We need a hot-swap tray for 2.5-inch SAS/SATA drives, for our next rack server. Technicians swap drives from the front aisle with the server running, so the tray has to go in, plug fully home, lock and come out again by hand, without tools. Screwing the drive into the tray beforehand is fine. The drive follows SFF-8201: 69.85 mm wide (give or take 0.25), 100.45 long, up to 15 high, M3 side holes 14 and 90.6 from the plug end and 3 above the base. Its plug takes up to 45 N, but nobody should need more than 25 N, and the last 3 mm of plug travel can't depend on a good shove. Unlocking should take one finger and under 8 N. Plan on 200,000 a year.

The bay is fixed. Its walls are 74.4 mm apart and 2 thick, shared with the next column, and trays sit 18 apart. Seen from the plug end, the left wall has an opening at mid-height that you can use. It takes something 4 high, and its front edge is 4 behind the bay's front edge. The drive's plug end must finish 116.8 behind that bay edge. Locked, nothing may stand more than 8 mm in front of the bay, and nothing may hit the next column when you open it. Keep the empty tray under 55 g. Drives give off 10 W, so leave at least a quarter of the front open to air. For radio noise, no hole or gap between earthed contacts may be longer than 6 mm. Drive to chassis must stay under 0.1 ohm after 500 insertions, the drive mustn't rattle, and plastics should be V-0.

The maker is a stamping and moulding shop that assembles by hand with small presses. It can't punch webs narrower than the sheet is thick, and its dies can't form a seat right beside a fold.

**Design reasoning**

Left and right are as seen from the plug end. Positions across the tray are from its middle.

**1. What the numbers ask for**

The bay leaves (74.4 − 69.85)/2 = 2.3 mm beside the drive for structure, screw heads and running clearance. The plug needs 45 N, nearly twice what the hand may give, so the tray needs leverage both ways. Cooling 10 W at a 15 K air rise takes 10/(1.2 × 1005 × 15) = 0.55 l/s. The front must pass that air and still close the bay against radio noise.

**2. A folded steel U, open at the rear**

A moulded carrier would have 1.5 mm walls after a 0.8 mm running gap. That is thin under a countersunk screw, and it cannot earth the drive. I fold one piece of 0.8 mm DC01 steel into a front wall, two rails and two narrow flanges. It measures 72.8 mm over the rails, which leaves 0.8 mm each side. The blank is about 5,600 mm², or 35 g. In 1.2 mm sheet it would weigh 53 g and leave 2 g of the mass limit for everything else.

**3. Holding the drive in 2.3 mm a side**

The screw seats are dished inward by 0.5 mm and stand 70.2 mm apart, so the widest drive (70.1) still enters. Their cones are 5.6 mm across at the rail's outer face and sink ordinary M3 flat heads. A head with a 6.3 mm theoretical diameter stands (6.3 − 5.6)/2 = 0.35 mm proud, inside the running gap. The seats run into the flange's fold, so slots relieve the fold there, and the staking press forms the seats after folding.

A 0.1 mm PET film on the wider flange insulates the drive's underside there. The narrower flange stays bare, 0.1 mm below the drive. The rail holes are 3.1 mm above the flange to allow for it. A 15 mm drive ends 0.1 mm below the rails' top.

**4. A lever that pulls in and pushes out**

A plain handle with a catch would need the full 45 N by hand. Instead, a lever across the front turns on a 2.5 mm pin at the left end. Its toe swings into the bay wall's opening and bears on the front edge. Its heel pushes on the bay's front edge when the lever opens.

- The toe clears the wall at 35.5° and draws the tray in by 3.9 mm from there. The heel pushes it out by 4.0 mm.
- The hand works 48.6 mm from the pin. The toe's effective arm is largest as it enters, 4.7/cos²45.5° = 9.6 mm, so the hand needs 45 × 9.6/48.6 = 9 N before friction.
- The swing is 45°. The pin sits well forward, so the open lever passes the wall's inner face by only 3.4 mm and stays 1.8 mm from the next column's release at rest.

The lever is glass-filled nylon, PA6-GF30 V-0. As the toe enters, it carries 45/cos45.5° = 64 N on a 3.15 mm arm, across a throat 4 mm high and 3.5 mm deep. That is about 25 MPa. If the tray jams there and the hand gives its full 25 N, the toe carries 25 × 48.6/6.7 = 181 N, or about 70 MPa.

**5. A separate release slider**

A flexing hook on the lever, 1.2 mm thick and 15 mm long, would strain 1.5 × 1.2 × 1.7/15² = 1.4% at each use. I would not repeat that in glass-filled nylon. A spring-loaded PBT slider laps the lever's hook by 1.7 mm and travels 2.5, so it lets go with 0.8 mm to spare. Its spring gives 0.7 N/mm and is compressed 2.4 mm at rest, so the finger feels 1.7 to 3.4 N plus friction. A torsion spring then swings the lever out to be gripped.

**6. Air through, noise out**

The wall has 64 hexagonal vents, 2.8 mm across flats, with 0.8 mm webs, the narrowest the shop can punch. They open 409 mm², and about 370 mm² remains after what the bezel covers. That is 31% of the 74 × 16 mm front. The lever has six windows and the slider one.

Spring fingers cut from the frame's own sheet would yield: 0.8 mm steel flexed 0.46 mm over 10 mm sees about 1,100 MPa. The shield is therefore 0.1 mm stainless spring strip, a vented panel with a row of 16 fingers above and below. It stands 18.9 mm high at an 18 mm pitch, so two facing rows share 0.9 mm of squeeze.

Plain slots between the fingers would be about 10 mm long, so a 1 mm tie crosses each one and leaves 5.1 and 4.2 mm. A finger alone gives 3 × 190,000 × 0.00025/5.8³ = 0.73 N/mm. Even a row without slots would be only 4.3/3 = 1.43 times as stiff, so a tied row presses with at most 16 × 0.73 × 0.45 × 1.43 = 7.5 N. At a friction of 0.3, the two rows drag by no more than 4.5 N.

**7. Earth and rattle at the sides**

Two corner clips bow out 1.2 mm beyond the rails, and the bay wall presses them back 0.4 mm. Behind them, two side springs reach in between the rails. The drive pushes their tips outward, and their knees then stand about 1 mm out through windows in the rails, against a 0.8 mm gap. All are hard 301 stainless, staked on pegs half-sheared from the rails, so they need no fasteners of their own.

**8. The bezel ties the front together**

The bezel is PC-ABS V-0, which moulds accurately and heat-stakes. It carries the pin, slider and both wire springs, and three pillars hold its top and bottom apart. Four 2.5 mm posts pass through shield and wall and are melted to 4.4 mm heads. When the heel unplugs the drive, the two posts near the pin carry all the 45 N, or 4.6 MPa.

The shield's two sprung tabs alone would leave 18 − 3 = 15 mm from one tray's earthed edge to the next tray's. So a crush rib beside each pair of posts presses the shield's edge on the wall over 12.2 mm, which leaves 5.8. Staking flattens the rib's tip by 0.05 mm, to a land 0.2 mm wide. At about 55 MPa, where PC-ABS yields, that takes 0.2 × 12.2 × 55 = 134 N, or 14 MPa in the two posts. With the heel's 45 N on top, the pair near the pin carries up to (134 + 45)/9.8 = 18 MPa.

**How each piece is made**

At 200,000 a year, dedicated dies and moulds are justified.

- **Frame:** progressive die, zinc plating, then the staking press. One thickness throughout, with reliefs at the folds.
- **Shield, side springs, clips:** progressive dies in spring strip, with bends across the grain. The shield is finished on a multi-slide.
- **Film:** kiss-cut from adhesive tape.
- **Bezel, lever, slider:** injection moulded with 0.6° draft. The bezel needs a side pin for the pivot hole, the lever a slide for its windows, and the slider a slide behind each barb.
- **Pivot pin:** cut from 23MnB4 wire, chamfered, knurled at one end, hardened and plated.
- **Wire springs:** coiled in stainless.
- **Bought:** four M3 countersunk screws per tray, packed loose.

**Order of assembly**

1. Stake the corner clips inside the rails.
2. Lay the slider's spring in the bezel, set the slider in beside it, and push it across until its barbs snap in.
3. Put the torsion spring on the lever's hub, pass the hook under the slider, swing the hub in and press the pin.
4. Put the shield on the posts, push them through the wall, press the crush ribs home and heat-stake the posts while the space between the rails is free.
5. Thread the side springs through their slots, stake them and dish the screw seats.
6. Stick on the film.

**Check against the brief**

- **Drive fit and screw positions:** met as drawn: the widest drive has 0.1 mm to spare. Folding and dishing can use that up, so the tolerance on the 70.2 mm has to be settled with the maker.
- **Plug position, 116.8 mm:** met as drawn, 112.8 + 4, with the toe against its edge. Play at the pin can leave the plug 0.1 mm short, and the buyer has yet to say whether that is allowed.
- **Hand force, 25 N:** met on paper at 9 N. Friction is to be tested.
- **Plug travel, 3 mm:** met, 3.9 in and 4.0 out.
- **Release, 8 N:** met at 3.4 N. Friction is to be tested.
- **Front projection, 8 mm:** met, 6.3.
- **Next column:** met on paper only while that column's release is at rest, and narrowly. The open lever stays 1.8 mm from it, and its heel passes 0.2 mm in front of that column's bezel. If that release is pushed meanwhile, no clearance is left. The lever's wing must therefore be cut back, and the heel's 0.2 mm set against the tolerances.
- **Mass, 55 g:** met, 46 g.
- **Open front, a quarter:** met, 31% at the tightest layer. The layers do not line up everywhere, so the pressure drop is to be tested.
- **Gaps, 6 mm:** missed in at least one place. Vents (3.2), the shield's tied slots (5.1), the space from one tray's crush rib to the next tray's (5.8) and the space between one tray's clip fingers (4.9) meet it. But at the bay wall one tray's top clip finger is 18 − 2 × 4.95 = 8.1 from the next tray's bottom one. The leakage is to be tested. Before release, the clip fingers must be wider and evenly spaced, at most 6 mm apart, and sit slightly higher, so that the web under the lower opening stays at least 0.8 mm. With fingers 3 mm wide, the upper opening then comes within 0.4 mm of the step in the wall's top edge, which is too narrow to punch. So the frame's corner round the larger clip openings has to be redrawn and its strength worked out. The joint between shield and wall is to be tested, and so is whether the crush ribs still press once the plastic has crept.
- **0.1 ohm after 500 insertions, and rattle:** to be tested.
- **V-0:** specified for the three mouldings, but not yet shown. A grade is rated only from a listed thickness up, and the lever's hub thins to 0.8 mm, so each listing has to cover the piece's thinnest wall. Acetal would suit the slider for its sliding and its springy barbs, but it is not flame-retardant, so the slider is an unfilled V-0 PBT. How its barbs stand the snapping-in is to be tested. The film's grade is still to be confirmed.

The wider, evenly spaced clip fingers are not in the model yet: it still has fingers 2.5 mm wide, in the smaller openings.

Weak spots:

- **Frame corner:** unplugging at 45 N bends the wall beside the left rail, where the clip openings leave 8.8 mm of height. As a plain cantilever that is 45 × 3.5/0.94 = 170 MPa, close to DC01's yield. Clip fingers 3 mm wide instead of 2.5 will leave 7.8 mm, and make it 45 × 3.5/0.83 = 190 MPa. The staked bezel relieves it, but hauling on a jammed tray could bend it: the full 25 N by hand puts at least 181 N on the heel, four times as much. The redrawn corner must be worked out for that load.
- **Side springs:** they work at up to about 920 MPa and may take a set. Their knees have only 0.2 mm to lose before they leave the bay wall, so a longer or thinner leaf has to be worked out if tests show more.
- **Shield's leading edge:** it enters about level with the neighbour's ridges, so a tray riding high could catch. That edge must be bent lower, by more than the tray's play in height.

design.py (build123d, millimetres) builds the pieces and their assembly, and ends with product, the parts list, where each made piece names the folder of its shop programs. Its other words: bodies: what moves as one, the first standing still; joins: how the copies of a body hold; joints: a tree, each at 0 in the pose drawn; after: joints that move first; holds_by: the pair that keeps a setting, or hand, or load; flexible: thin and springy; stops: copies that meet at the end of a range; springs: their two ends; order: each copy with the way it comes from, and how far; show: about six seconds of the product at work; stands: false if it is held, hung or bolted down; mounted: what a wall, door or bench holds; set: formed after fitting; part_of: the larger machine; yearly: how many are made in a year; spec: the ratings, loads, sizes and flows of such a product; turn: leaves its place by turning; tools: tool points with their payload.

FILE: design.py
"""Hot-swap tray for a 2.5-inch SAS/SATA drive, empty; the four M3 screws go in with the drive.

x runs across the tray and +y toward the bezel. y = 0 is the inner face of the front wall,
and in the pieces z = 0 is half the tray's height.
"""
from math import cos, radians, sin, sqrt, tan

from build123d import *


# The bay is the server maker's own: walls 74.4 apart and 2 thick, trays 18 apart, an opening for the toe 4 behind its front edge

# Frame
SHEET, BEND_R, CORNER_R = 0.8, 0.4, 0.4
RAIL_IN, RAIL_Z, RAIL_END, RAIL_R = 35.6, 8, -103.5, 6.5
RAIL_OUT, BEND_X, WALL_Z = RAIL_IN + SHEET, RAIL_IN - BEND_R, RAIL_Z - SHEET - BEND_R
FLANGE_FRONT, FLANGE_R = -4, 1
FLANGES = {-1: (8.5, RAIL_END, 5), 1: (15, -106, 2)}  # left and right: width, rear end, its corner radius
FILM_T, DRIVE_HOLE_Z = 0.1, 3
SCREW_Y, SCREW_D = (-14, -90.6), 3.4  # SFF-8201 side holes, M3, 76.6 apart and 3 above the drive's base
SCREW_Z = SHEET + FILM_T + DRIVE_HOLE_Z - RAIL_Z  # the drive lies on flange and film, and one 15 high stays within the rails
DISH_D, DISH_H = 5, 0.5  # the dishes stand 70.2 apart, for an SFF-8201 drive 69.85 wide
SINK_D = 5.6  # their 90 degree cones sink the drive's M3 flat heads, 5 to 5.5 across
RELIEF_L, RELIEF_IN = 7.6, 1
TOP_HOLE_Z, TOP_HOLE_D = 5.7, 2.5
NICK = [(-96.8, RAIL_Z), (-96.2, RAIL_Z - 0.3), (-95.6, RAIL_Z)]  # where the rounded corner meets the top edge
LEAF_Z, WINDOW_H = -2.5, 4.6
SEAT_Y, SEAT_W, SEAT_H, SEAT_SLOPE = -75.5, 4.2, 0.5, 20  # the side spring's sunken seat, and the ramp at its rear end
WINDOW_Y, SLOT_Y = (-48.5, -24.5), (-58.2, -56)
NOTCH_Y, NOTCH_X, NOTCH_Z, NOTCH_H = -7, 34.3, 3.7, 3
PEG_D, PEG_H, PEG_HOLE, PEG_HEAD_D = 1.6, 0.45, 1.7, 2.1
LEAF_PEGS = [(-68, LEAF_Z), (-63, LEAF_Z)]
CLIP_PEGS, LOCATORS = [(-8.5, 0), (-5.3, 0)], [(-8.7, -3), (-8.7, 3)]
DIMPLE_D, DIMPLE_H, DIMPLE_PITCH = 0.8, 0.3, 2.5
DIMPLE_OFF = SEAT_W / 2 + 1  # the rows stand a little off the seat's sheared edges
DIMPLE_ROWS = (-72.5, 6), (-54.8, 3)  # first y, count
CORNER_DIMPLES, TONGUE_DIMPLE = [(-9.7, 5.6), (-7.7, 5.6), (-10.7, 3)], (-2.6, 0)
DIMPLES = [(y + k * DIMPLE_PITCH, LEAF_Z + side * DIMPLE_OFF) for y, count in DIMPLE_ROWS for k in range(count) for side in (-1, 1)]
DIMPLES += [(y, side * z) for y, z in CORNER_DIMPLES for side in (-1, 1)] + LOCATORS + [TONGUE_DIMPLE]
SEAT_PATH = [(SHEET / 2, SEAT_Y - SHEET), (SHEET / 2, SEAT_Y), (SHEET / 2 - SEAT_H, SEAT_Y + SEAT_H / tan(radians(SEAT_SLOPE))),
             (SHEET / 2 - SEAT_H, SLOT_Y[0])]  # its middle line, as (out from the rail's inner face, y)

# Vents
VENT_PITCH, VENT_Z = 3.6, 5.6
VENT_ROWS = (16, 17, 16, 15)  # from the bottom up
WALL_VENT = VENT_PITCH - SHEET  # webs as wide as the sheet is thick
SHIELD_VENT = 3.1

# Shield
FOIL, FOIL_R = 0.1, 0.4
FINGERS, FINGER_PITCH, FINGER_W = 16, 4.3, 3
SHIELD_X = ((FINGERS - 1) * FINGER_PITCH + FINGER_W) / 2
PLATE_Z, HEM_Y, RIDGE_Y, BAR_Y, BAR_W = 6.9, 10.1, 4.3, -2.2, 2
RISE, FALL = 15, 8  # a finger's slopes, from the hem to the ridge and on to the bar
GAP_END_Y = 9.9  # the gaps end just short of the hem
TIE_Y = (4.8, 5.8)  # a tie across each gap, just off the ridge, keeps its openings under 6 long
TAB_X, TAB_W, TAB_SLIT, TAB_SET = 30.8, 3, 0.5, 5  # earthing tabs, set so many degrees toward the wall and pressed flat on it
HEM_APEX = HEM_Y + (FOIL_R + FOIL / 2) / tan(radians(RISE / 2))
RIDGE_Z = PLATE_Z + FOIL / 2 + (HEM_APEX - RIDGE_Y) * tan(radians(RISE))
SHIELD_HALF = [(SHEET + FOIL / 2, PLATE_Z + FOIL / 2), (HEM_APEX, PLATE_Z + FOIL / 2), (RIDGE_Y, RIDGE_Z),
               (BAR_Y, RIDGE_Z - (RIDGE_Y - BAR_Y) * tan(radians(FALL)))]
MID = RIDGE_Z + FOIL / 2  # height of the middle plane over the floor

# Side spring and corner clip; their middle lines are (out from the rail's inner face, y)
LEAF_T, LEAF_R, LEAF_W = 0.2, 0.8, 4
SEAT_X = SHEET - SEAT_H
LEAF_PATH = [(SEAT_X + LEAF_T / 2, -73.7), (SEAT_X + LEAF_T / 2, -57.6), (-LEAF_T / 2, -56.6), (-LEAF_T / 2, -39),
             (-6.6, -30), (-7.1, -28.3)]
MARK_Y, MARK_D, MARK_H = (-71.5, -60), 1, 0.1
CLIP_T, CLIP_R, CLIP_FINGER_W, CLIP_FORK_Y = 0.15, 0.6, 2.5, -7.4
CLIP_PATH = [(-CLIP_T / 2, -10.2), (-CLIP_T / 2, -6.8), (2, -2.8), (1.5, -1.1), (-0.6, -0.3)]
CLIP_Z, TONGUE_W, TONGUE_END, LOCATOR_D = NOTCH_Z + CLIP_FINGER_W / 2, 3.4, -3.7, 1

# Film
FILM_X, FILM_Y, FILM_R = (22.5, 31.5), (-104.5, -11), 0.5
FILM_NOTCH_X, FILM_NOTCH_Y = (24, 29.5), -103.5

# Mouldings
DRAFT, TAPER = 0.6, 0.1  # degrees, and what they take off a face as deep as the bezel
WALL, RIB, PLAY, FILLET = 1.5, 1.2, 0.25, 0.6

# Bezel
BEZEL_X, BEZEL_Z, BEZEL_BACK, BEZEL_FRONT, BEZEL_R = 37, 8, SHEET + FOIL, 12, 4.5
RECESS_X, RECESS_FRONT = 34, 10.9
ROOM_X, ROOM_Z, FLOOR_Y, AIR_X = BEZEL_X - WALL, 5.7, BEZEL_BACK + WALL, 29.3
STOP_X, STOP_Y = (-31, -28), 5.2
FORK_Y, FORK_MOUTH, FORK_SLOPE = 5.8, 7.4, 30
POST_X, POST_Z, POST_D, POST_HOLE, HEAD_D, HEAD_H = 31.3, 4.3, 2.5, 2.8, 4.4, 1.6
POSTS = [(x, z) for x in (-POST_X, POST_X) for z in (-POST_Z, POST_Z)]
CRUSH_X, CRUSH_W, CRUSH_Z, CRUSH_H, CRUSH = 33.2, 0.4, 6.2, 0.1, 0.05  # crush ribs beside the posts, and what staking takes off them
CRUSH_RELIEF_X = 32.8  # from here outward the bezel's back is relieved round them
PIVOT = (-32.5, 9)  # well forward, so that the open lever's wing stays clear of the next bay
PIN_D, PIN_L, PIN_CHAMFER, PIN_SEAT, PIN_EYE = 2.5, 13.3, 0.3, 2.48, 2.7
LUG_R, LUG_Z = 3, 4.7

# Lever
LEVER_Z, LEVER_FRONT, LEVER_TIP, BEVEL = 7.5, 15.3, 16.1, 1
WING_X, WING_FRONT, WING_BACK, FLARE_X, SCALLOP_X, SCALLOP_TOP = -35, 18.5, 14.4, -19, -28.5, (-31.5, 14.6)
SWING = 45  # the toe is inside the bay's wall from 36 degrees on
HUB_R, HUB_Z, PAD_X = 2.2, LUG_Z - PLAY, -30.2
TOE_R, TOE_Z, TOE_ANGLE, TOE_TIP = 6.7, 2, 190, 1.3  # the angle of its bearing face and the land at its tip
TOE_FLAT_Y = (2.6, STOP_Y + PLAY)  # the flat on its back, as it lies with the lever open
HEEL_X, HEEL_Y, THROAT_X, THROAT_R = -38, 13, -36, 1.2
SPINE_T, SPINE_Y = 1.2, STOP_Y + PLAY  # the spine is deepest at its root, where the lever bends most
AIRWAYS, AIRWAY_X, MULLION = 3, (STOP_X[1], LEVER_TIP - RIB), 1  # with the slider's window they open 40% of the front
AIRWAY_PITCH = (AIRWAY_X[1] - AIRWAY_X[0] + MULLION) / AIRWAYS
HOOK_X, HOOK_Y, LAND = 18.2, (8.2, 11.7), 0.5

# Slider
SLIDER_X, SLIDER_BACK, SLIDER_FRONT = (16.5, 34), 12.1, 15.8
THUMB_X, THUMB_FRONT = 29.8, 18
TRAVEL = 2.5
LEG_X, LEG_Z, LEG_END, BARB_Y, BARB_H = (19.5, 25.5), ROOM_Z - PLAY, 2, 4.6, 0.8
PUSHER_X, KEEPER_X = 27, 32.5

# Slider spring and lever spring
COIL_D, COIL_WIRE, COIL_TURNS, COIL_FREE = 3, 0.35, 10, 10.8
COIL_L, COIL_Y = ROOM_X - TAPER - PUSHER_X, FLOOR_Y + COIL_D / 2 + 0.1
TWIST_WIRE, TWIST_R, TWIST_PITCH, TWIST_TURNS, TWIST_LEG, TWIST_SPLAY = 0.45, 2.55, 0.5, 3, 4.2, 15
TWIST_Z, TWIST_ANGLE = TOE_Z + 0.4, 360 * TWIST_TURNS + 180 - TWIST_SPLAY
TWIST_TAIL = (PIVOT[1] - STOP_Y - TWIST_WIRE / 2 - TWIST_R * cos(radians(TWIST_SPLAY))) / sin(radians(TWIST_SPLAY))


def about(middle, size):
    return middle - size / 2, middle + size / 2


def between(xs, ys, radius=0):
    """A rectangle between two pairs of limits."""
    with BuildSketch(mode=Mode.PRIVATE) as box:
        with Locations((sum(xs) / 2, sum(ys) / 2)):
            Rectangle(abs(xs[1] - xs[0]), abs(ys[1] - ys[0]))
        if radius:
            fillet(box.vertices(), radius)
    return box.sketch


def block(xs, ys, zs, draft=0, radius=0):
    """A block that runs from ys[0] to ys[1], and narrows that way by the draft."""
    with BuildPart(mode=Mode.PRIVATE) as body:
        with BuildSketch(Plane.XZ.offset(-ys[0])):
            add(between(xs, zs, radius))
        extrude(amount=ys[0] - ys[1], taper=draft)
    return body.part


def rounds(plane, spots, diameter, height, taper=0):
    """Round pegs that stand on a plane."""
    with BuildPart(mode=Mode.PRIVATE) as pegs:
        with BuildSketch(plane):
            with Locations(spots):
                Circle(diameter / 2)
        extrude(amount=height, taper=taper)
    return pegs.part


def bent(path, thickness, radius):
    """The section of a bent strip, from its middle line and inside radius."""
    with BuildSketch(mode=Mode.PRIVATE) as section:
        with BuildLine(mode=Mode.PRIVATE) as middle:
            FilletPolyline(path, radius=radius + thickness / 2)
        for side in (Side.LEFT, Side.RIGHT):
            half = Face(middle.wire().offset_2d(thickness / 2, side=side, closed=True))
            add(half if half.normal_at().Z > 0 else -half)
    return section.sketch


def vent_corners(across_flats):
    """Corners (x, z) of each hexagonal vent, row by row; the outer rows are cut off square."""
    radius, rows = across_flats / sqrt(3), []
    for row, count in enumerate(VENT_ROWS):
        z = (row - (len(VENT_ROWS) - 1) / 2) * VENT_PITCH * sqrt(3) / 2
        cell = [(radius * sin(radians(a)), z + radius * cos(radians(a))) for a in range(360, 0, -60)]
        if abs(z) + radius > VENT_Z:
            cell = [(u, v if abs(v) < abs(z) else VENT_Z * z / abs(z)) for u, v in cell if abs(v) < VENT_Z]
        rows.append([[((k - (count - 1) / 2) * VENT_PITCH + u, v) for u, v in cell] for k in range(count)])
    return rows


def panel_holes(across_flats):
    """The vents and post holes that wall and shield share."""
    with BuildSketch(mode=Mode.PRIVATE) as holes:
        add([Face(Wire.make_polygon(cell)) for row in vent_corners(across_flats) for cell in row])
        with Locations(POSTS):
            Circle(POST_HOLE / 2)
    return holes.sketch


def rail(side, staked):
    """One rail with its flange and half the front wall."""
    inner, outer = Plane.YZ.offset(RAIL_IN), Plane.YZ.offset(RAIL_OUT)
    screws = [(y, SCREW_Z) for y in SCREW_Y]
    width, end, end_r = FLANGES[side]
    x, z = RAIL_IN + SHEET / 2, SHEET / 2 - RAIL_Z
    with BuildPart(mode=Mode.PRIVATE) as half:
        with BuildSketch():
            add(bent([(0, SHEET / 2), (x, SHEET / 2), (x, RAIL_END)], SHEET, BEND_R))
        extrude(amount=RAIL_Z, both=True)
        add(block((0, RECESS_X), (0, SHEET), (WALL_Z, RAIL_Z)), mode=Mode.SUBTRACT)
        add(block((0, RAIL_OUT), (RAIL_END, SHEET), (-RAIL_Z, -WALL_Z)), mode=Mode.SUBTRACT)
        fillet(half.edges().filter_by(Axis.X).group_by(Axis.Y)[0].sort_by(Axis.Z)[-1], RAIL_R)

        # Flange
        with BuildSketch(Plane.XZ.offset(-FLANGE_FRONT)):
            add(bent([(x, 0), (x, z), (BEND_X - SHEET, z)], SHEET, BEND_R))
        extrude(amount=FLANGE_FRONT - RAIL_END)
        with BuildSketch(Plane.XY.offset(-RAIL_Z)) as flange:
            add(between((RAIL_OUT - width, BEND_X), (end, FLANGE_FRONT)))
            fillet(flange.vertices().group_by(Axis.X)[0].sort_by(Axis.Y)[-1], FLANGE_R)
            rear = flange.vertices().group_by(Axis.Y)[0].sort_by(Axis.X)
            fillet(rear if end < RAIL_END else rear[0], end_r)
        extrude(amount=SHEET)

        # Dished screw seats, pressed with the stakes; they run out into a relief of the flange's bend
        if staked:
            add(rounds(inner, screws, DISH_D + 2 * DISH_H, -DISH_H, 45))
            add(rounds(outer, screws, SINK_D, -SHEET - DISH_H, 45), mode=Mode.SUBTRACT)
        add([block((BEND_X - RELIEF_IN, RAIL_OUT), about(y, RELIEF_L), (-RAIL_Z, -WALL_Z)) for y in SCREW_Y], mode=Mode.SUBTRACT)

        # The side spring's seat is sheared along both sides and set in
        add(block((RAIL_IN, RAIL_OUT), (SEAT_PATH[0][1], SLOT_Y[1]), about(LEAF_Z, SEAT_W)), mode=Mode.SUBTRACT)
        with BuildSketch(Plane((RAIL_IN, 0, LEAF_Z))):
            add(bent(SEAT_PATH, SHEET, BEND_R))
        extrude(amount=SEAT_W / 2, both=True)

        # Dimples, holes and windows
        add(rounds(inner, DIMPLES, DIMPLE_D, -DIMPLE_H, 10))
        add(rounds(outer, DIMPLES, DIMPLE_D, -DIMPLE_H, 10), mode=Mode.SUBTRACT)
        with BuildSketch(outer):
            with Locations(screws):
                Circle(SCREW_D / 2)
            with Locations([(y, TOP_HOLE_Z) for y in SCREW_Y]):
                Circle(TOP_HOLE_D / 2)
            Polygon(NICK, align=None)
            add([between(ys, about(LEAF_Z, WINDOW_H), CORNER_R) for ys in (WINDOW_Y, SLOT_Y)])
            add([between((NOTCH_Y, 2 * SHEET), about(level, NOTCH_H), CORNER_R) for level in (-NOTCH_Z, NOTCH_Z)])
        extrude(amount=NOTCH_X - RAIL_OUT, mode=Mode.SUBTRACT)

        # Half-sheared pegs, staked to flat heads over clip and spring
        for spots, pit, peg, way, grip in ((CLIP_PEGS, outer, inner, -1, CLIP_T),
                                           (LEAF_PEGS, inner.offset(-SEAT_H), outer.offset(-SEAT_H), 1, LEAF_T)):
            add(rounds(pit, spots, PEG_D, way * PEG_H), mode=Mode.SUBTRACT)
            add(rounds(peg, spots, PEG_D, way * (grip if staked else PEG_H)))
            if staked:
                add(rounds(peg.offset(way * grip), spots, PEG_HEAD_D, way * (PEG_H - grip) * (PEG_D / PEG_HEAD_D) ** 2))
    return half.part if side > 0 else half.part.mirror(Plane.YZ)


def make_frame(staked=True):
    with BuildPart() as frame:
        add([rail(side, staked) for side in FLANGES])
        with BuildSketch(Plane.XZ):
            add(panel_holes(WALL_VENT))
        extrude(amount=-SHEET, mode=Mode.SUBTRACT)
    return frame.part


def make_shield():
    """A vented panel; above and below, a plate lies on the bezel and folds back into a row of fingers."""
    with BuildPart() as shield:
        with BuildSketch(Plane.YZ):
            add(bent([(y, -z) for y, z in reversed(SHIELD_HALF)] + SHIELD_HALF, FOIL, FOIL_R))
        extrude(amount=SHIELD_X, both=True)
        with BuildSketch(Plane.XZ):
            add(panel_holes(SHIELD_VENT))
            with GridLocations(2 * SHIELD_X, TAB_W + TAB_SLIT, 2, 2):  # slits beside the earthing tabs
                Rectangle(2 * (SHIELD_X - TAB_X), TAB_SLIT)
        extrude(amount=-BEZEL_BACK, mode=Mode.SUBTRACT)
        for side in (-1, 1):  # gaps between the fingers
            with BuildSketch(Plane.XY.offset(side * MID)):
                for ys in ((BAR_Y + BAR_W, TIE_Y[0]), (TIE_Y[1], GAP_END_Y)):
                    with Locations((0, sum(ys) / 2)), GridLocations(FINGER_PITCH, 0, FINGERS - 1, 1):
                        Rectangle(FINGER_PITCH - FINGER_W, ys[1] - ys[0])
            extrude(amount=side * (PLATE_Z + FOIL_R - MID), mode=Mode.SUBTRACT)
    return shield.part


def make_side_spring():
    """A drive pushes its tip out, and its knee then stands through the rail's window against the bay."""
    under, marks = Plane.YZ.offset(SEAT_X), [(y, 0) for y in MARK_Y]
    with BuildPart() as leaf:
        with BuildSketch():
            add(bent(LEAF_PATH, LEAF_T, LEAF_R))
        extrude(amount=LEAF_W / 2, both=True)
        add(rounds(under.offset(LEAF_T), marks, MARK_D + 2 * MARK_H, MARK_H, 45))
        add(rounds(under, marks, MARK_D + 2 * MARK_H, MARK_H, 45), mode=Mode.SUBTRACT)
        add(rounds(under, [(y, 0) for y, _ in LEAF_PEGS], PEG_HOLE, LEAF_T), mode=Mode.SUBTRACT)
    return leaf.part


def make_corner_clip():
    """Two fingers that bow out through the frame's corner and earth it on the bay."""
    root = CLIP_PATH[0][1]
    with BuildPart() as clip:
        with BuildSketch(Plane.XY.offset(NOTCH_Z), Plane.XY.offset(-NOTCH_Z)):
            add(bent(CLIP_PATH, CLIP_T, CLIP_R))
        extrude(amount=CLIP_FINGER_W / 2, both=True)
        with BuildSketch(Plane.YZ):
            add(between((root, CLIP_FORK_Y), (-CLIP_Z, CLIP_Z)))
            add(between((root, TONGUE_END), about(0, TONGUE_W), CORNER_R))
        extrude(amount=-CLIP_T)
        add([rounds(Plane.YZ, CLIP_PEGS, PEG_HOLE, -CLIP_T), rounds(Plane.YZ, LOCATORS, LOCATOR_D, -CLIP_T)], mode=Mode.SUBTRACT)
    return clip.part


def make_film():
    with BuildPart() as film:
        with BuildSketch():
            add(between(FILM_X, FILM_Y, FILM_R))
            add(between(FILM_NOTCH_X, (FILM_Y[0] - 1, FILM_NOTCH_Y), FILM_R), mode=Mode.SUBTRACT)
        extrude(amount=FILM_T)
    return film.part


def bezel_body(half_height=BEZEL_Z):
    """The bezel's outside, rounded at the pivot's end. Beside the shield, its ends bear on the frame's corners."""
    with BuildPart(mode=Mode.PRIVATE) as body:
        add(block((-BEZEL_X, BEZEL_X), (BEZEL_FRONT, SHEET), (-half_height, half_height), DRAFT))
        add(block(about(0, 2 * (RECESS_X + TAPER)), (SHEET, BEZEL_BACK), (-half_height, half_height)), mode=Mode.SUBTRACT)
        fillet(body.edges().group_by(Axis.Y)[-1].sort_by(Axis.X)[0], BEZEL_R)
    return body.part

def bezel_room():
    """The bezel's hollow, open to the front."""
    side, height, cam = (-BEZEL_X - WALL, STOP_X[0] + WALL), (-ROOM_Z, ROOM_Z), about(0, 2 * (TOE_Z + PLAY + TAPER))
    trough_y, trough_w = FLOOR_Y + COIL_D, COIL_D + 2 * PLAY
    with BuildPart(mode=Mode.PRIVATE) as room:
        add(block((-ROOM_X, ROOM_X), (BEZEL_FRONT, FLOOR_Y), height, DRAFT, FILLET))
        add(block((side[1], AIR_X + TAPER), (BEZEL_FRONT, BEZEL_BACK), height, DRAFT, FILLET))
        add(block(side, (BEZEL_FRONT, BEZEL_FRONT - BEZEL_R), height, DRAFT))
        add(block(side, (BEZEL_FRONT, PIVOT[1] - TOE_R - PLAY), cam, DRAFT))  # slot for toe and heel
        with BuildPart(mode=Mode.SUBTRACT):  # a bar that stops the toe and seats the lever's spring; lugs for the pin
            add(block(STOP_X, (BEZEL_BACK, STOP_Y), (-PLATE_Z, PLATE_Z), DRAFT))
            for zs in ((LUG_Z - TAPER, PLATE_Z), (TAPER - LUG_Z, -PLATE_Z)):
                add(block((side[0], PIVOT[0] + LUG_R), (BEZEL_BACK, BEZEL_FRONT), zs, DRAFT))
        with BuildPart(mode=Mode.SUBTRACT):  # pillars behind the lever's mullions hold top and bottom apart; their forks lead its spine in
            for k in range(1, AIRWAYS + 1):
                add(block(about(AIRWAY_X[0] + k * AIRWAY_PITCH - MULLION / 2, RIB), (BEZEL_BACK, BEZEL_FRONT), (-PLATE_Z, PLATE_Z), DRAFT))
            for y, zs, slope in ((FORK_Y, cam, DRAFT), (PIVOT[1], about(0, FORK_MOUTH), FORK_SLOPE)):
                add(block((-ROOM_X, ROOM_X), (BEZEL_FRONT, y), zs, slope), mode=Mode.SUBTRACT)
        # Trough for the slider's spring
        add(block((AIR_X - TAPER, BEZEL_X), (BEZEL_BACK, trough_y), about(0, trough_w + 2 * RIB), DRAFT), mode=Mode.SUBTRACT)
        add(block((PUSHER_X, PUSHER_X + COIL_L), (trough_y, FLOOR_Y), about(0, trough_w)))
    return room.part

def make_bezel(staked=True):
    with BuildPart() as bezel:
        add(bezel_body())
        with BuildPart(mode=Mode.SUBTRACT):  # recesses for the shield; the notches whose ends stop the slider
            add(block(about(0, 2 * (RECESS_X + TAPER)), (BEZEL_BACK, RECESS_FRONT), (PLATE_Z - TAPER, MID), DRAFT))
            add(block((LEG_X[0], LEG_X[1] + TRAVEL), (BEZEL_BACK, BARB_Y + 2 * TAPER), (LEG_Z, BEZEL_Z), DRAFT))
            with BuildSketch(Plane.YZ):
                with Locations((BEZEL_BACK, PLATE_Z - TAPER)):
                    RegularPolygon(FOIL_R, 4)
            extrude(amount=RECESS_X, both=True)
            mirror(about=Plane.XY)
        add(bezel_room(), mode=Mode.SUBTRACT)
        with Locations(PIVOT):
            Hole(PIN_SEAT / 2)

        # Crush ribs that press the shield's edges on the wall
        for side in (-1, 1):
            add(block((side * CRUSH_RELIEF_X, side * (RECESS_X + TAPER)), (BEZEL_BACK, BEZEL_BACK + CRUSH_H), (-PLATE_Z, PLATE_Z)),
                mode=Mode.SUBTRACT)
            add(block(about(side * CRUSH_X, CRUSH_W), (BEZEL_BACK + CRUSH_H, BEZEL_BACK - (0 if staked else CRUSH)),
                      (-CRUSH_Z, CRUSH_Z), 45))

        # Posts, whose ends are melted down to domed heads behind the wall
        stub = HEAD_H * (3 * HEAD_D ** 2 + 4 * HEAD_H ** 2) / (6 * POST_D ** 2)
        add(rounds(Plane.XZ.offset(-BEZEL_BACK), POSTS, POST_D, BEZEL_BACK + (0 if staked else stub), DRAFT))
        if staked:
            with BuildSketch():
                with BuildLine():
                    Polyline((0, -HEAD_H), (0, 0), (HEAD_D / 2, 0))
                    TangentArc((0, -HEAD_H), (HEAD_D / 2, 0), tangent=(1, 0))
                make_face()
            head = revolve(axis=Axis.Y, mode=Mode.PRIVATE)
            with Locations([(x, 0, z) for x, z in POSTS]):
                add(head)
    return bezel.part


def from_pivot(radius, angle):
    return PIVOT[0] + radius * cos(radians(angle)), PIVOT[1] + radius * sin(radians(angle))


def airways():
    """The lever's windows, in a row on each side of its spine."""
    return [block((x, x + AIRWAY_PITCH - MULLION), (WING_FRONT, STOP_Y), (side * SPINE_T / 2, side * ROOM_Z), DRAFT, FILLET)
            for x in (AIRWAY_X[0] + k * AIRWAY_PITCH for k in range(AIRWAYS)) for side in (-1, 1)]


def make_lever():
    """Shutting, its toe draws the tray into the bay; opening, its heel pushes the tray out."""
    bearing = from_pivot(TOE_R, TOE_ANGLE)
    tip = bearing[0], bearing[1] - TOE_TIP
    throat = [(THROAT_X, HEEL_Y), from_pivot((THROAT_X - PIVOT[0]) / cos(radians(TOE_ANGLE)), TOE_ANGLE)]
    stop = [tuple((Vector(STOP_X[0], y) - PIVOT).rotate(Axis.Z, -SWING) + PIVOT)[:2] for y in TOE_FLAT_Y]
    inside = LEVER_FRONT - LAND
    with BuildPart() as lever:
        with BuildSketch():  # face; only its tip lies on the bezel, so that it always shuts far enough to latch
            with BuildLine():
                band = Line((LEVER_TIP, BEZEL_FRONT), (SCALLOP_X, BEZEL_FRONT + PLAY))
                ThreePointArc(band @ 1, SCALLOP_TOP, (WING_X, WING_BACK))
                Polyline((WING_X + LAND, WING_FRONT), (WING_X, WING_FRONT - LAND), (WING_X, WING_BACK))
                TangentArc((FLARE_X, LEVER_FRONT), (WING_X + LAND, WING_FRONT), tangent=(-1, 0))
                Polyline(band @ 0, (LEVER_TIP, LEVER_FRONT), (FLARE_X, LEVER_FRONT))
            make_face()
        extrude(amount=LEVER_Z, dir=(0, 0, 1), taper=DRAFT)
        with BuildSketch() as cam:  # heel, toe, spine and hook lie in one plane
            Polygon((HEEL_X, HEEL_Y), *throat, bearing, tip, *stop, (AIRWAY_X[0], SPINE_Y), (LEVER_TIP, HOOK_Y[0]),
                    (HOOK_X, HOOK_Y[1] - LAND), (HOOK_X, HOOK_Y[1]), (LEVER_TIP, HOOK_Y[1]), (LEVER_TIP, inside), (FLARE_X, inside),
                    (WING_X + LAND, WING_FRONT - BEVEL), (HEEL_X, HEEL_Y + BEVEL), align=None)
            fillet([cam.vertices().sort_by_distance(corner)[0] for corner in throat], THROAT_R)
            fillet(cam.vertices().sort_by_distance((HEEL_X, HEEL_Y))[0], LAND)
        extrude(amount=TOE_Z)
        with BuildSketch():  # the hub is the spring's arbor, and the pad takes its leg
            with Locations(PIVOT):
                Circle(HUB_R)
            add(between((PAD_X, AIRWAY_X[0] + LAND), (PIVOT[1] + TWIST_R + TWIST_WIRE / 2, LEVER_FRONT)))
        extrude(amount=HUB_Z, taper=DRAFT)
        mirror(about=Plane.XY)
        with Locations(PIVOT):
            Hole(PIN_EYE / 2)
        add(airways(), mode=Mode.SUBTRACT)
    return lever.part


def slider_hollows():
    """A window through the slider's face, round the pusher's root, and two cores under its ridge."""
    with BuildPart(mode=Mode.PRIVATE) as hollows:
        with BuildSketch(Plane.XZ.offset(-SLIDER_BACK)) as window:
            add(between((SLIDER_X[0] + RIB, THUMB_X - LAND), about(0, 2 * (LEG_Z - RIB))))
            add(between((PUSHER_X - RIB, THUMB_X), about(0, COIL_D)), mode=Mode.SUBTRACT)
            fillet(window.vertices(), FILLET)
        extrude(amount=SLIDER_BACK - SLIDER_FRONT, taper=DRAFT)
        add([block((THUMB_X + RIB, SLIDER_X[1] - RIB), (SLIDER_BACK, THUMB_FRONT - WALL), (side * RIB / 2, side * (LEVER_Z - RIB)), DRAFT, FILLET)
             for side in (-1, 1)])
    return hollows.part


def make_slider():
    """Its left edge lies over the lever's hook; a thumb pushes it to the right."""
    left, right = SLIDER_X
    with BuildPart() as slider:
        add(block(SLIDER_X, (SLIDER_BACK, THUMB_FRONT), (-LEVER_Z, LEVER_Z), DRAFT))
        with BuildSketch():  # face, with the thumb's ridge and a lead-in for the hook
            Polygon((left, SLIDER_BACK), (right, SLIDER_BACK), (right, THUMB_FRONT - BEVEL), (right - BEVEL, THUMB_FRONT),
                    (THUMB_X + BEVEL, THUMB_FRONT), (THUMB_X, SLIDER_FRONT), (left + LAND, SLIDER_FRONT), (left, SLIDER_FRONT - BEVEL),
                    align=None)
        extrude(amount=LEVER_Z, both=True, mode=Mode.INTERSECT)
        add(slider_hollows(), mode=Mode.SUBTRACT)
        with BuildPart():  # legs whose barbs snap into the bezel's notches
            with BuildSketch(Plane.YZ):
                with Locations((0, LEG_Z)):
                    Polygon((SLIDER_BACK, -RIB), (SLIDER_BACK, 0), (BARB_Y, -TAPER), (BARB_Y, BARB_H), (BARB_Y - LAND, BARB_H),
                            (LEG_END, -PLAY), (LEG_END, TAPER - RIB), align=None)
                mirror(about=Plane.XZ)
            extrude(amount=right)
            add(block(LEG_X, (SLIDER_BACK, LEG_END), (-LEVER_Z, LEVER_Z), DRAFT), mode=Mode.INTERSECT)
        # The spring's pusher, and the rib that keeps the spring in its trough
        add(block((PUSHER_X - RIB, PUSHER_X + TAPER), (SLIDER_BACK, FLOOR_Y + PLAY), about(0, COIL_D), DRAFT, FILLET / 2))
        add(block((PUSHER_X - LAND, KEEPER_X), (SLIDER_BACK, COIL_Y + COIL_D / 2 + PLAY), about(0, RIB), DRAFT))
    return slider.part


def make_pivot_pin():
    """A knurl at its upper end grips the bezel; it is drawn plain"""
    with BuildPart() as pin:
        Cylinder(PIN_D / 2, PIN_L)
        chamfer(pin.edges().filter_by(GeomType.CIRCLE), PIN_CHAMFER)
    return pin.part


def make_slider_spring():
    with BuildPart() as spring:
        with BuildSketch():
            Circle(COIL_D / 2)
            Circle(COIL_D / 2 - COIL_WIRE, mode=Mode.SUBTRACT)
        extrude(amount=COIL_L)
    return spring.part


def twist_path():
    """The lever spring's wire, from the leg on the lever's pad to the tail on the bezel's stop."""
    with BuildLine(mode=Mode.PRIVATE) as path:
        coil = Helix(TWIST_PITCH, TWIST_PITCH * TWIST_ANGLE / 360, TWIST_R, mode=Mode.PRIVATE).rotate(Axis.Z, 90)
        Line(coil @ 0 - (coil % 0) * TWIST_LEG, coil @ 0)
        add(coil)
        Line(coil @ 1, coil @ 1 + (coil % 1) * TWIST_TAIL)
    return path.wire()


def make_lever_spring():
    path = twist_path()
    with BuildPart() as spring:
        with BuildSketch(Plane(path @ 0, z_dir=path % 0)):
            Circle(TWIST_WIRE / 2)
        sweep(path=path, is_frenet=True)
    return spring.part


def placed(x=0, y=0, z=0):
    return x, y, MID + z


if __name__ == "__main__":
    side_spring, corner_clip = make_side_spring(), make_corner_clip()
    assembly = Compound(children=[
        Location(placed()) * make_frame(),  # Frame-1
        Location(placed()) * make_shield(),  # Shield-1
        Location(placed(RAIL_IN, 0, LEAF_Z)) * side_spring,  # Side spring-1
        Location(placed(-RAIL_IN, 0, LEAF_Z), (0, 180, 0)) * side_spring,  # Side spring-2
        Location(placed(RAIL_IN)) * corner_clip,  # Corner clip-1
        Location(placed(-RAIL_IN), (0, 180, 0)) * corner_clip,  # Corner clip-2
        Location(placed(z=SHEET - RAIL_Z)) * make_film(),  # Film-1
        Location(placed()) * make_bezel(),  # Bezel-1
        Location(placed()) * make_lever(),  # Lever-1
        Location(placed()) * make_slider(),  # Slider-1
        Location(placed(*PIVOT)) * make_pivot_pin(),  # Pivot pin-1
        Location(placed(*PIVOT, TWIST_Z)) * make_lever_spring(),  # Lever spring-1
        Location(placed(PUSHER_X, COIL_Y), (0, 90, 0)) * make_slider_spring(),  # Slider spring-1
    ])

SPRING_STRIP = {"material": "stainless spring steel 301", "finish": "stainless steel", "flexible": True}
product = {
    "name": "2.5-inch hot-swap drive tray",
    "yearly": 200000,
    "part_of": "rack server",
    "stands": False,
    "mounted": ["Frame-1"],
    "pieces": {
        "Frame": {"folder": "frame", "material": "steel DC01", "finish": "zinc steel", "set": True},
        "Shield": {"folder": "shield", **SPRING_STRIP},
        "Side spring": {"folder": "side_spring", **SPRING_STRIP},
        "Corner clip": {"folder": "corner_clip", **SPRING_STRIP},
        "Film": {"folder": "film", "material": "PET", "finish": "#d9952b plastic", "flexible": True},
        "Bezel": {"folder": "bezel", "material": "PC-ABS V0", "finish": "#38383b plastic", "set": True},
        "Lever": {"folder": "lever", "material": "PA6-GF30 V0", "finish": "#38383b plastic"},
        "Slider": {"folder": "slider", "material": "PBT V0", "finish": "#38383b plastic"},
        "Pivot pin": {"folder": "pivot_pin", "material": "bolt steel 23MnB4", "finish": "zinc steel"},
        "Lever spring": {"folder": "lever_spring", **SPRING_STRIP},
        "Slider spring": {"folder": "slider_spring", "material": "stainless spring steel 301", "finish": "stainless steel"}},
    "bodies": {"tray": ["Frame-1"], "lever": ["Lever-1"], "slider": ["Slider-1"]},
    "joins": [["Frame-1", "Side spring-1", "stake"], ["Frame-1", "Side spring-2", "stake"],
              ["Frame-1", "Corner clip-1", "stake"], ["Frame-1", "Corner clip-2", "stake"],
              ["Film-1", "Frame-1", "glue"], ["Bezel-1", "Frame-1", "stake"], ["Pivot pin-1", "Bezel-1", "press"],
              ["Slider-1", "Bezel-1", "snap"]],  # the slider is snapped in, but is free along its notches
    "joints": [
        {"name": "release", "type": "slide", "on": "tray", "moves": "slider", "at": placed(PUSHER_X, BEZEL_FRONT), "axis": [1, 0, 0],
         "range": [0, TRAVEL]},
        {"name": "lever", "type": "hinge", "on": "tray", "moves": "lever", "at": placed(*PIVOT), "axis": [0, 0, 1],
         "range": [0, SWING], "after": {"release": TRAVEL}, "holds_by": ["Slider-1", "Lever-1"]}],
    "stops": [{"joint": "release", "at": at, "between": ["Slider-1", "Bezel-1"]} for at in (0, TRAVEL)]
    + [{"joint": "lever", "at": at, "between": ["Lever-1", "Bezel-1"]} for at in (0, SWING)],
    "springs": [
        {"copy": "Slider spring-1", "from": ["slider", placed(PUSHER_X, COIL_Y)], "to": ["tray", placed(PUSHER_X + COIL_L, COIL_Y)]},
        {"copy": "Lever spring-1", "from": ["lever", twist_path() @ 0 + placed(*PIVOT, TWIST_Z)],
         "to": ["tray", twist_path() @ 1 + placed(*PIVOT, TWIST_Z)]}],
    "order": [
        {"put": ["Frame-1"]},
        {"put": ["Corner clip-1"], "from": [-1, 0, 0], "travel": 10},
        {"put": ["Corner clip-2"], "from": [1, 0, 0], "travel": 10},
        {"group": "front", "steps": [
            {"put": ["Bezel-1"]},
            {"put": ["Slider spring-1"], "from": [0, 1, 0], "travel": 15},
            {"put": ["Slider-1"], "path": [[COIL_L - COIL_FREE, 0, 0], [0, 20, 0]]},  # in beside the free spring, then across to snap
            {"group": "handle", "steps": [{"put": ["Lever-1"]}, {"put": ["Lever spring-1"], "from": [0, 0, 1], "travel": 10}]},
            {"put": ["@handle"], "path": [[-TRAVEL, 0, 0], [0, 20, 0]],  # its hook goes under the slider, and its hub is swung in
             "turn": {"at": placed(LEVER_TIP, LEVER_FRONT - BEVEL), "axis": [0, 0, -1], "angle": 15}},
            {"put": ["Pivot pin-1"], "from": [0, 0, 1], "travel": 20},
            {"put": ["Shield-1"], "from": [0, -1, 0], "travel": 20}]},
        {"put": ["@front"], "from": [0, 1, 0], "travel": 20},  # heat-staked while the way between the rails is still free
        *[{"put": [copy], "path": [[-side * 20, 0, 0], [0, 0, 20]],  # root first through the rail's slot, then swung flat
           "turn": {"at": placed(side * (RAIL_IN + SEAT_X / 2), sum(SLOT_Y) / 2), "axis": [0, 0, side], "angle": 90}}
          for copy, side in (("Side spring-1", 1), ("Side spring-2", -1))],
        {"put": ["Film-1"], "from": [0, 0, 1], "travel": 20}],
    "show": [{"move": {"release": TRAVEL}, "seconds": 0.8}, {"move": {"lever": 15}, "seconds": 0.3},
             {"move": {"release": 0}, "seconds": 0.4}, {"move": {"lever": SWING}, "seconds": 1.4},
             {"move": {"lever": 10}, "seconds": 1.6}, {"move": {"release": TRAVEL}, "seconds": 0.4},
             {"move": {"lever": 0}, "seconds": 0.6}, {"move": {"release": 0}, "seconds": 0.3}],
    "spec": {"mates": [["Frame-1", "drive 2.5 bay"]],
             "swap": {"pull": [0, 1, 0], "grip": "Lever-1", "release": "release", "tools": False},
             "air": {"in": [0, 1, 0], "watts": 10, "rise": 15},
             "loads": [{"joint": "lever", "newtons": 25}, {"joint": "release", "newtons": 8},  # by hand; on the toe, the plug's force
                       {"on": "Lever-1", "newtons": 45, "way": [0, -1, 0], "at": placed(*from_pivot(TOE_R - BEVEL, TOE_ANGLE))}],
             "size": [77, 124.5, 19], "grams": 46},
}
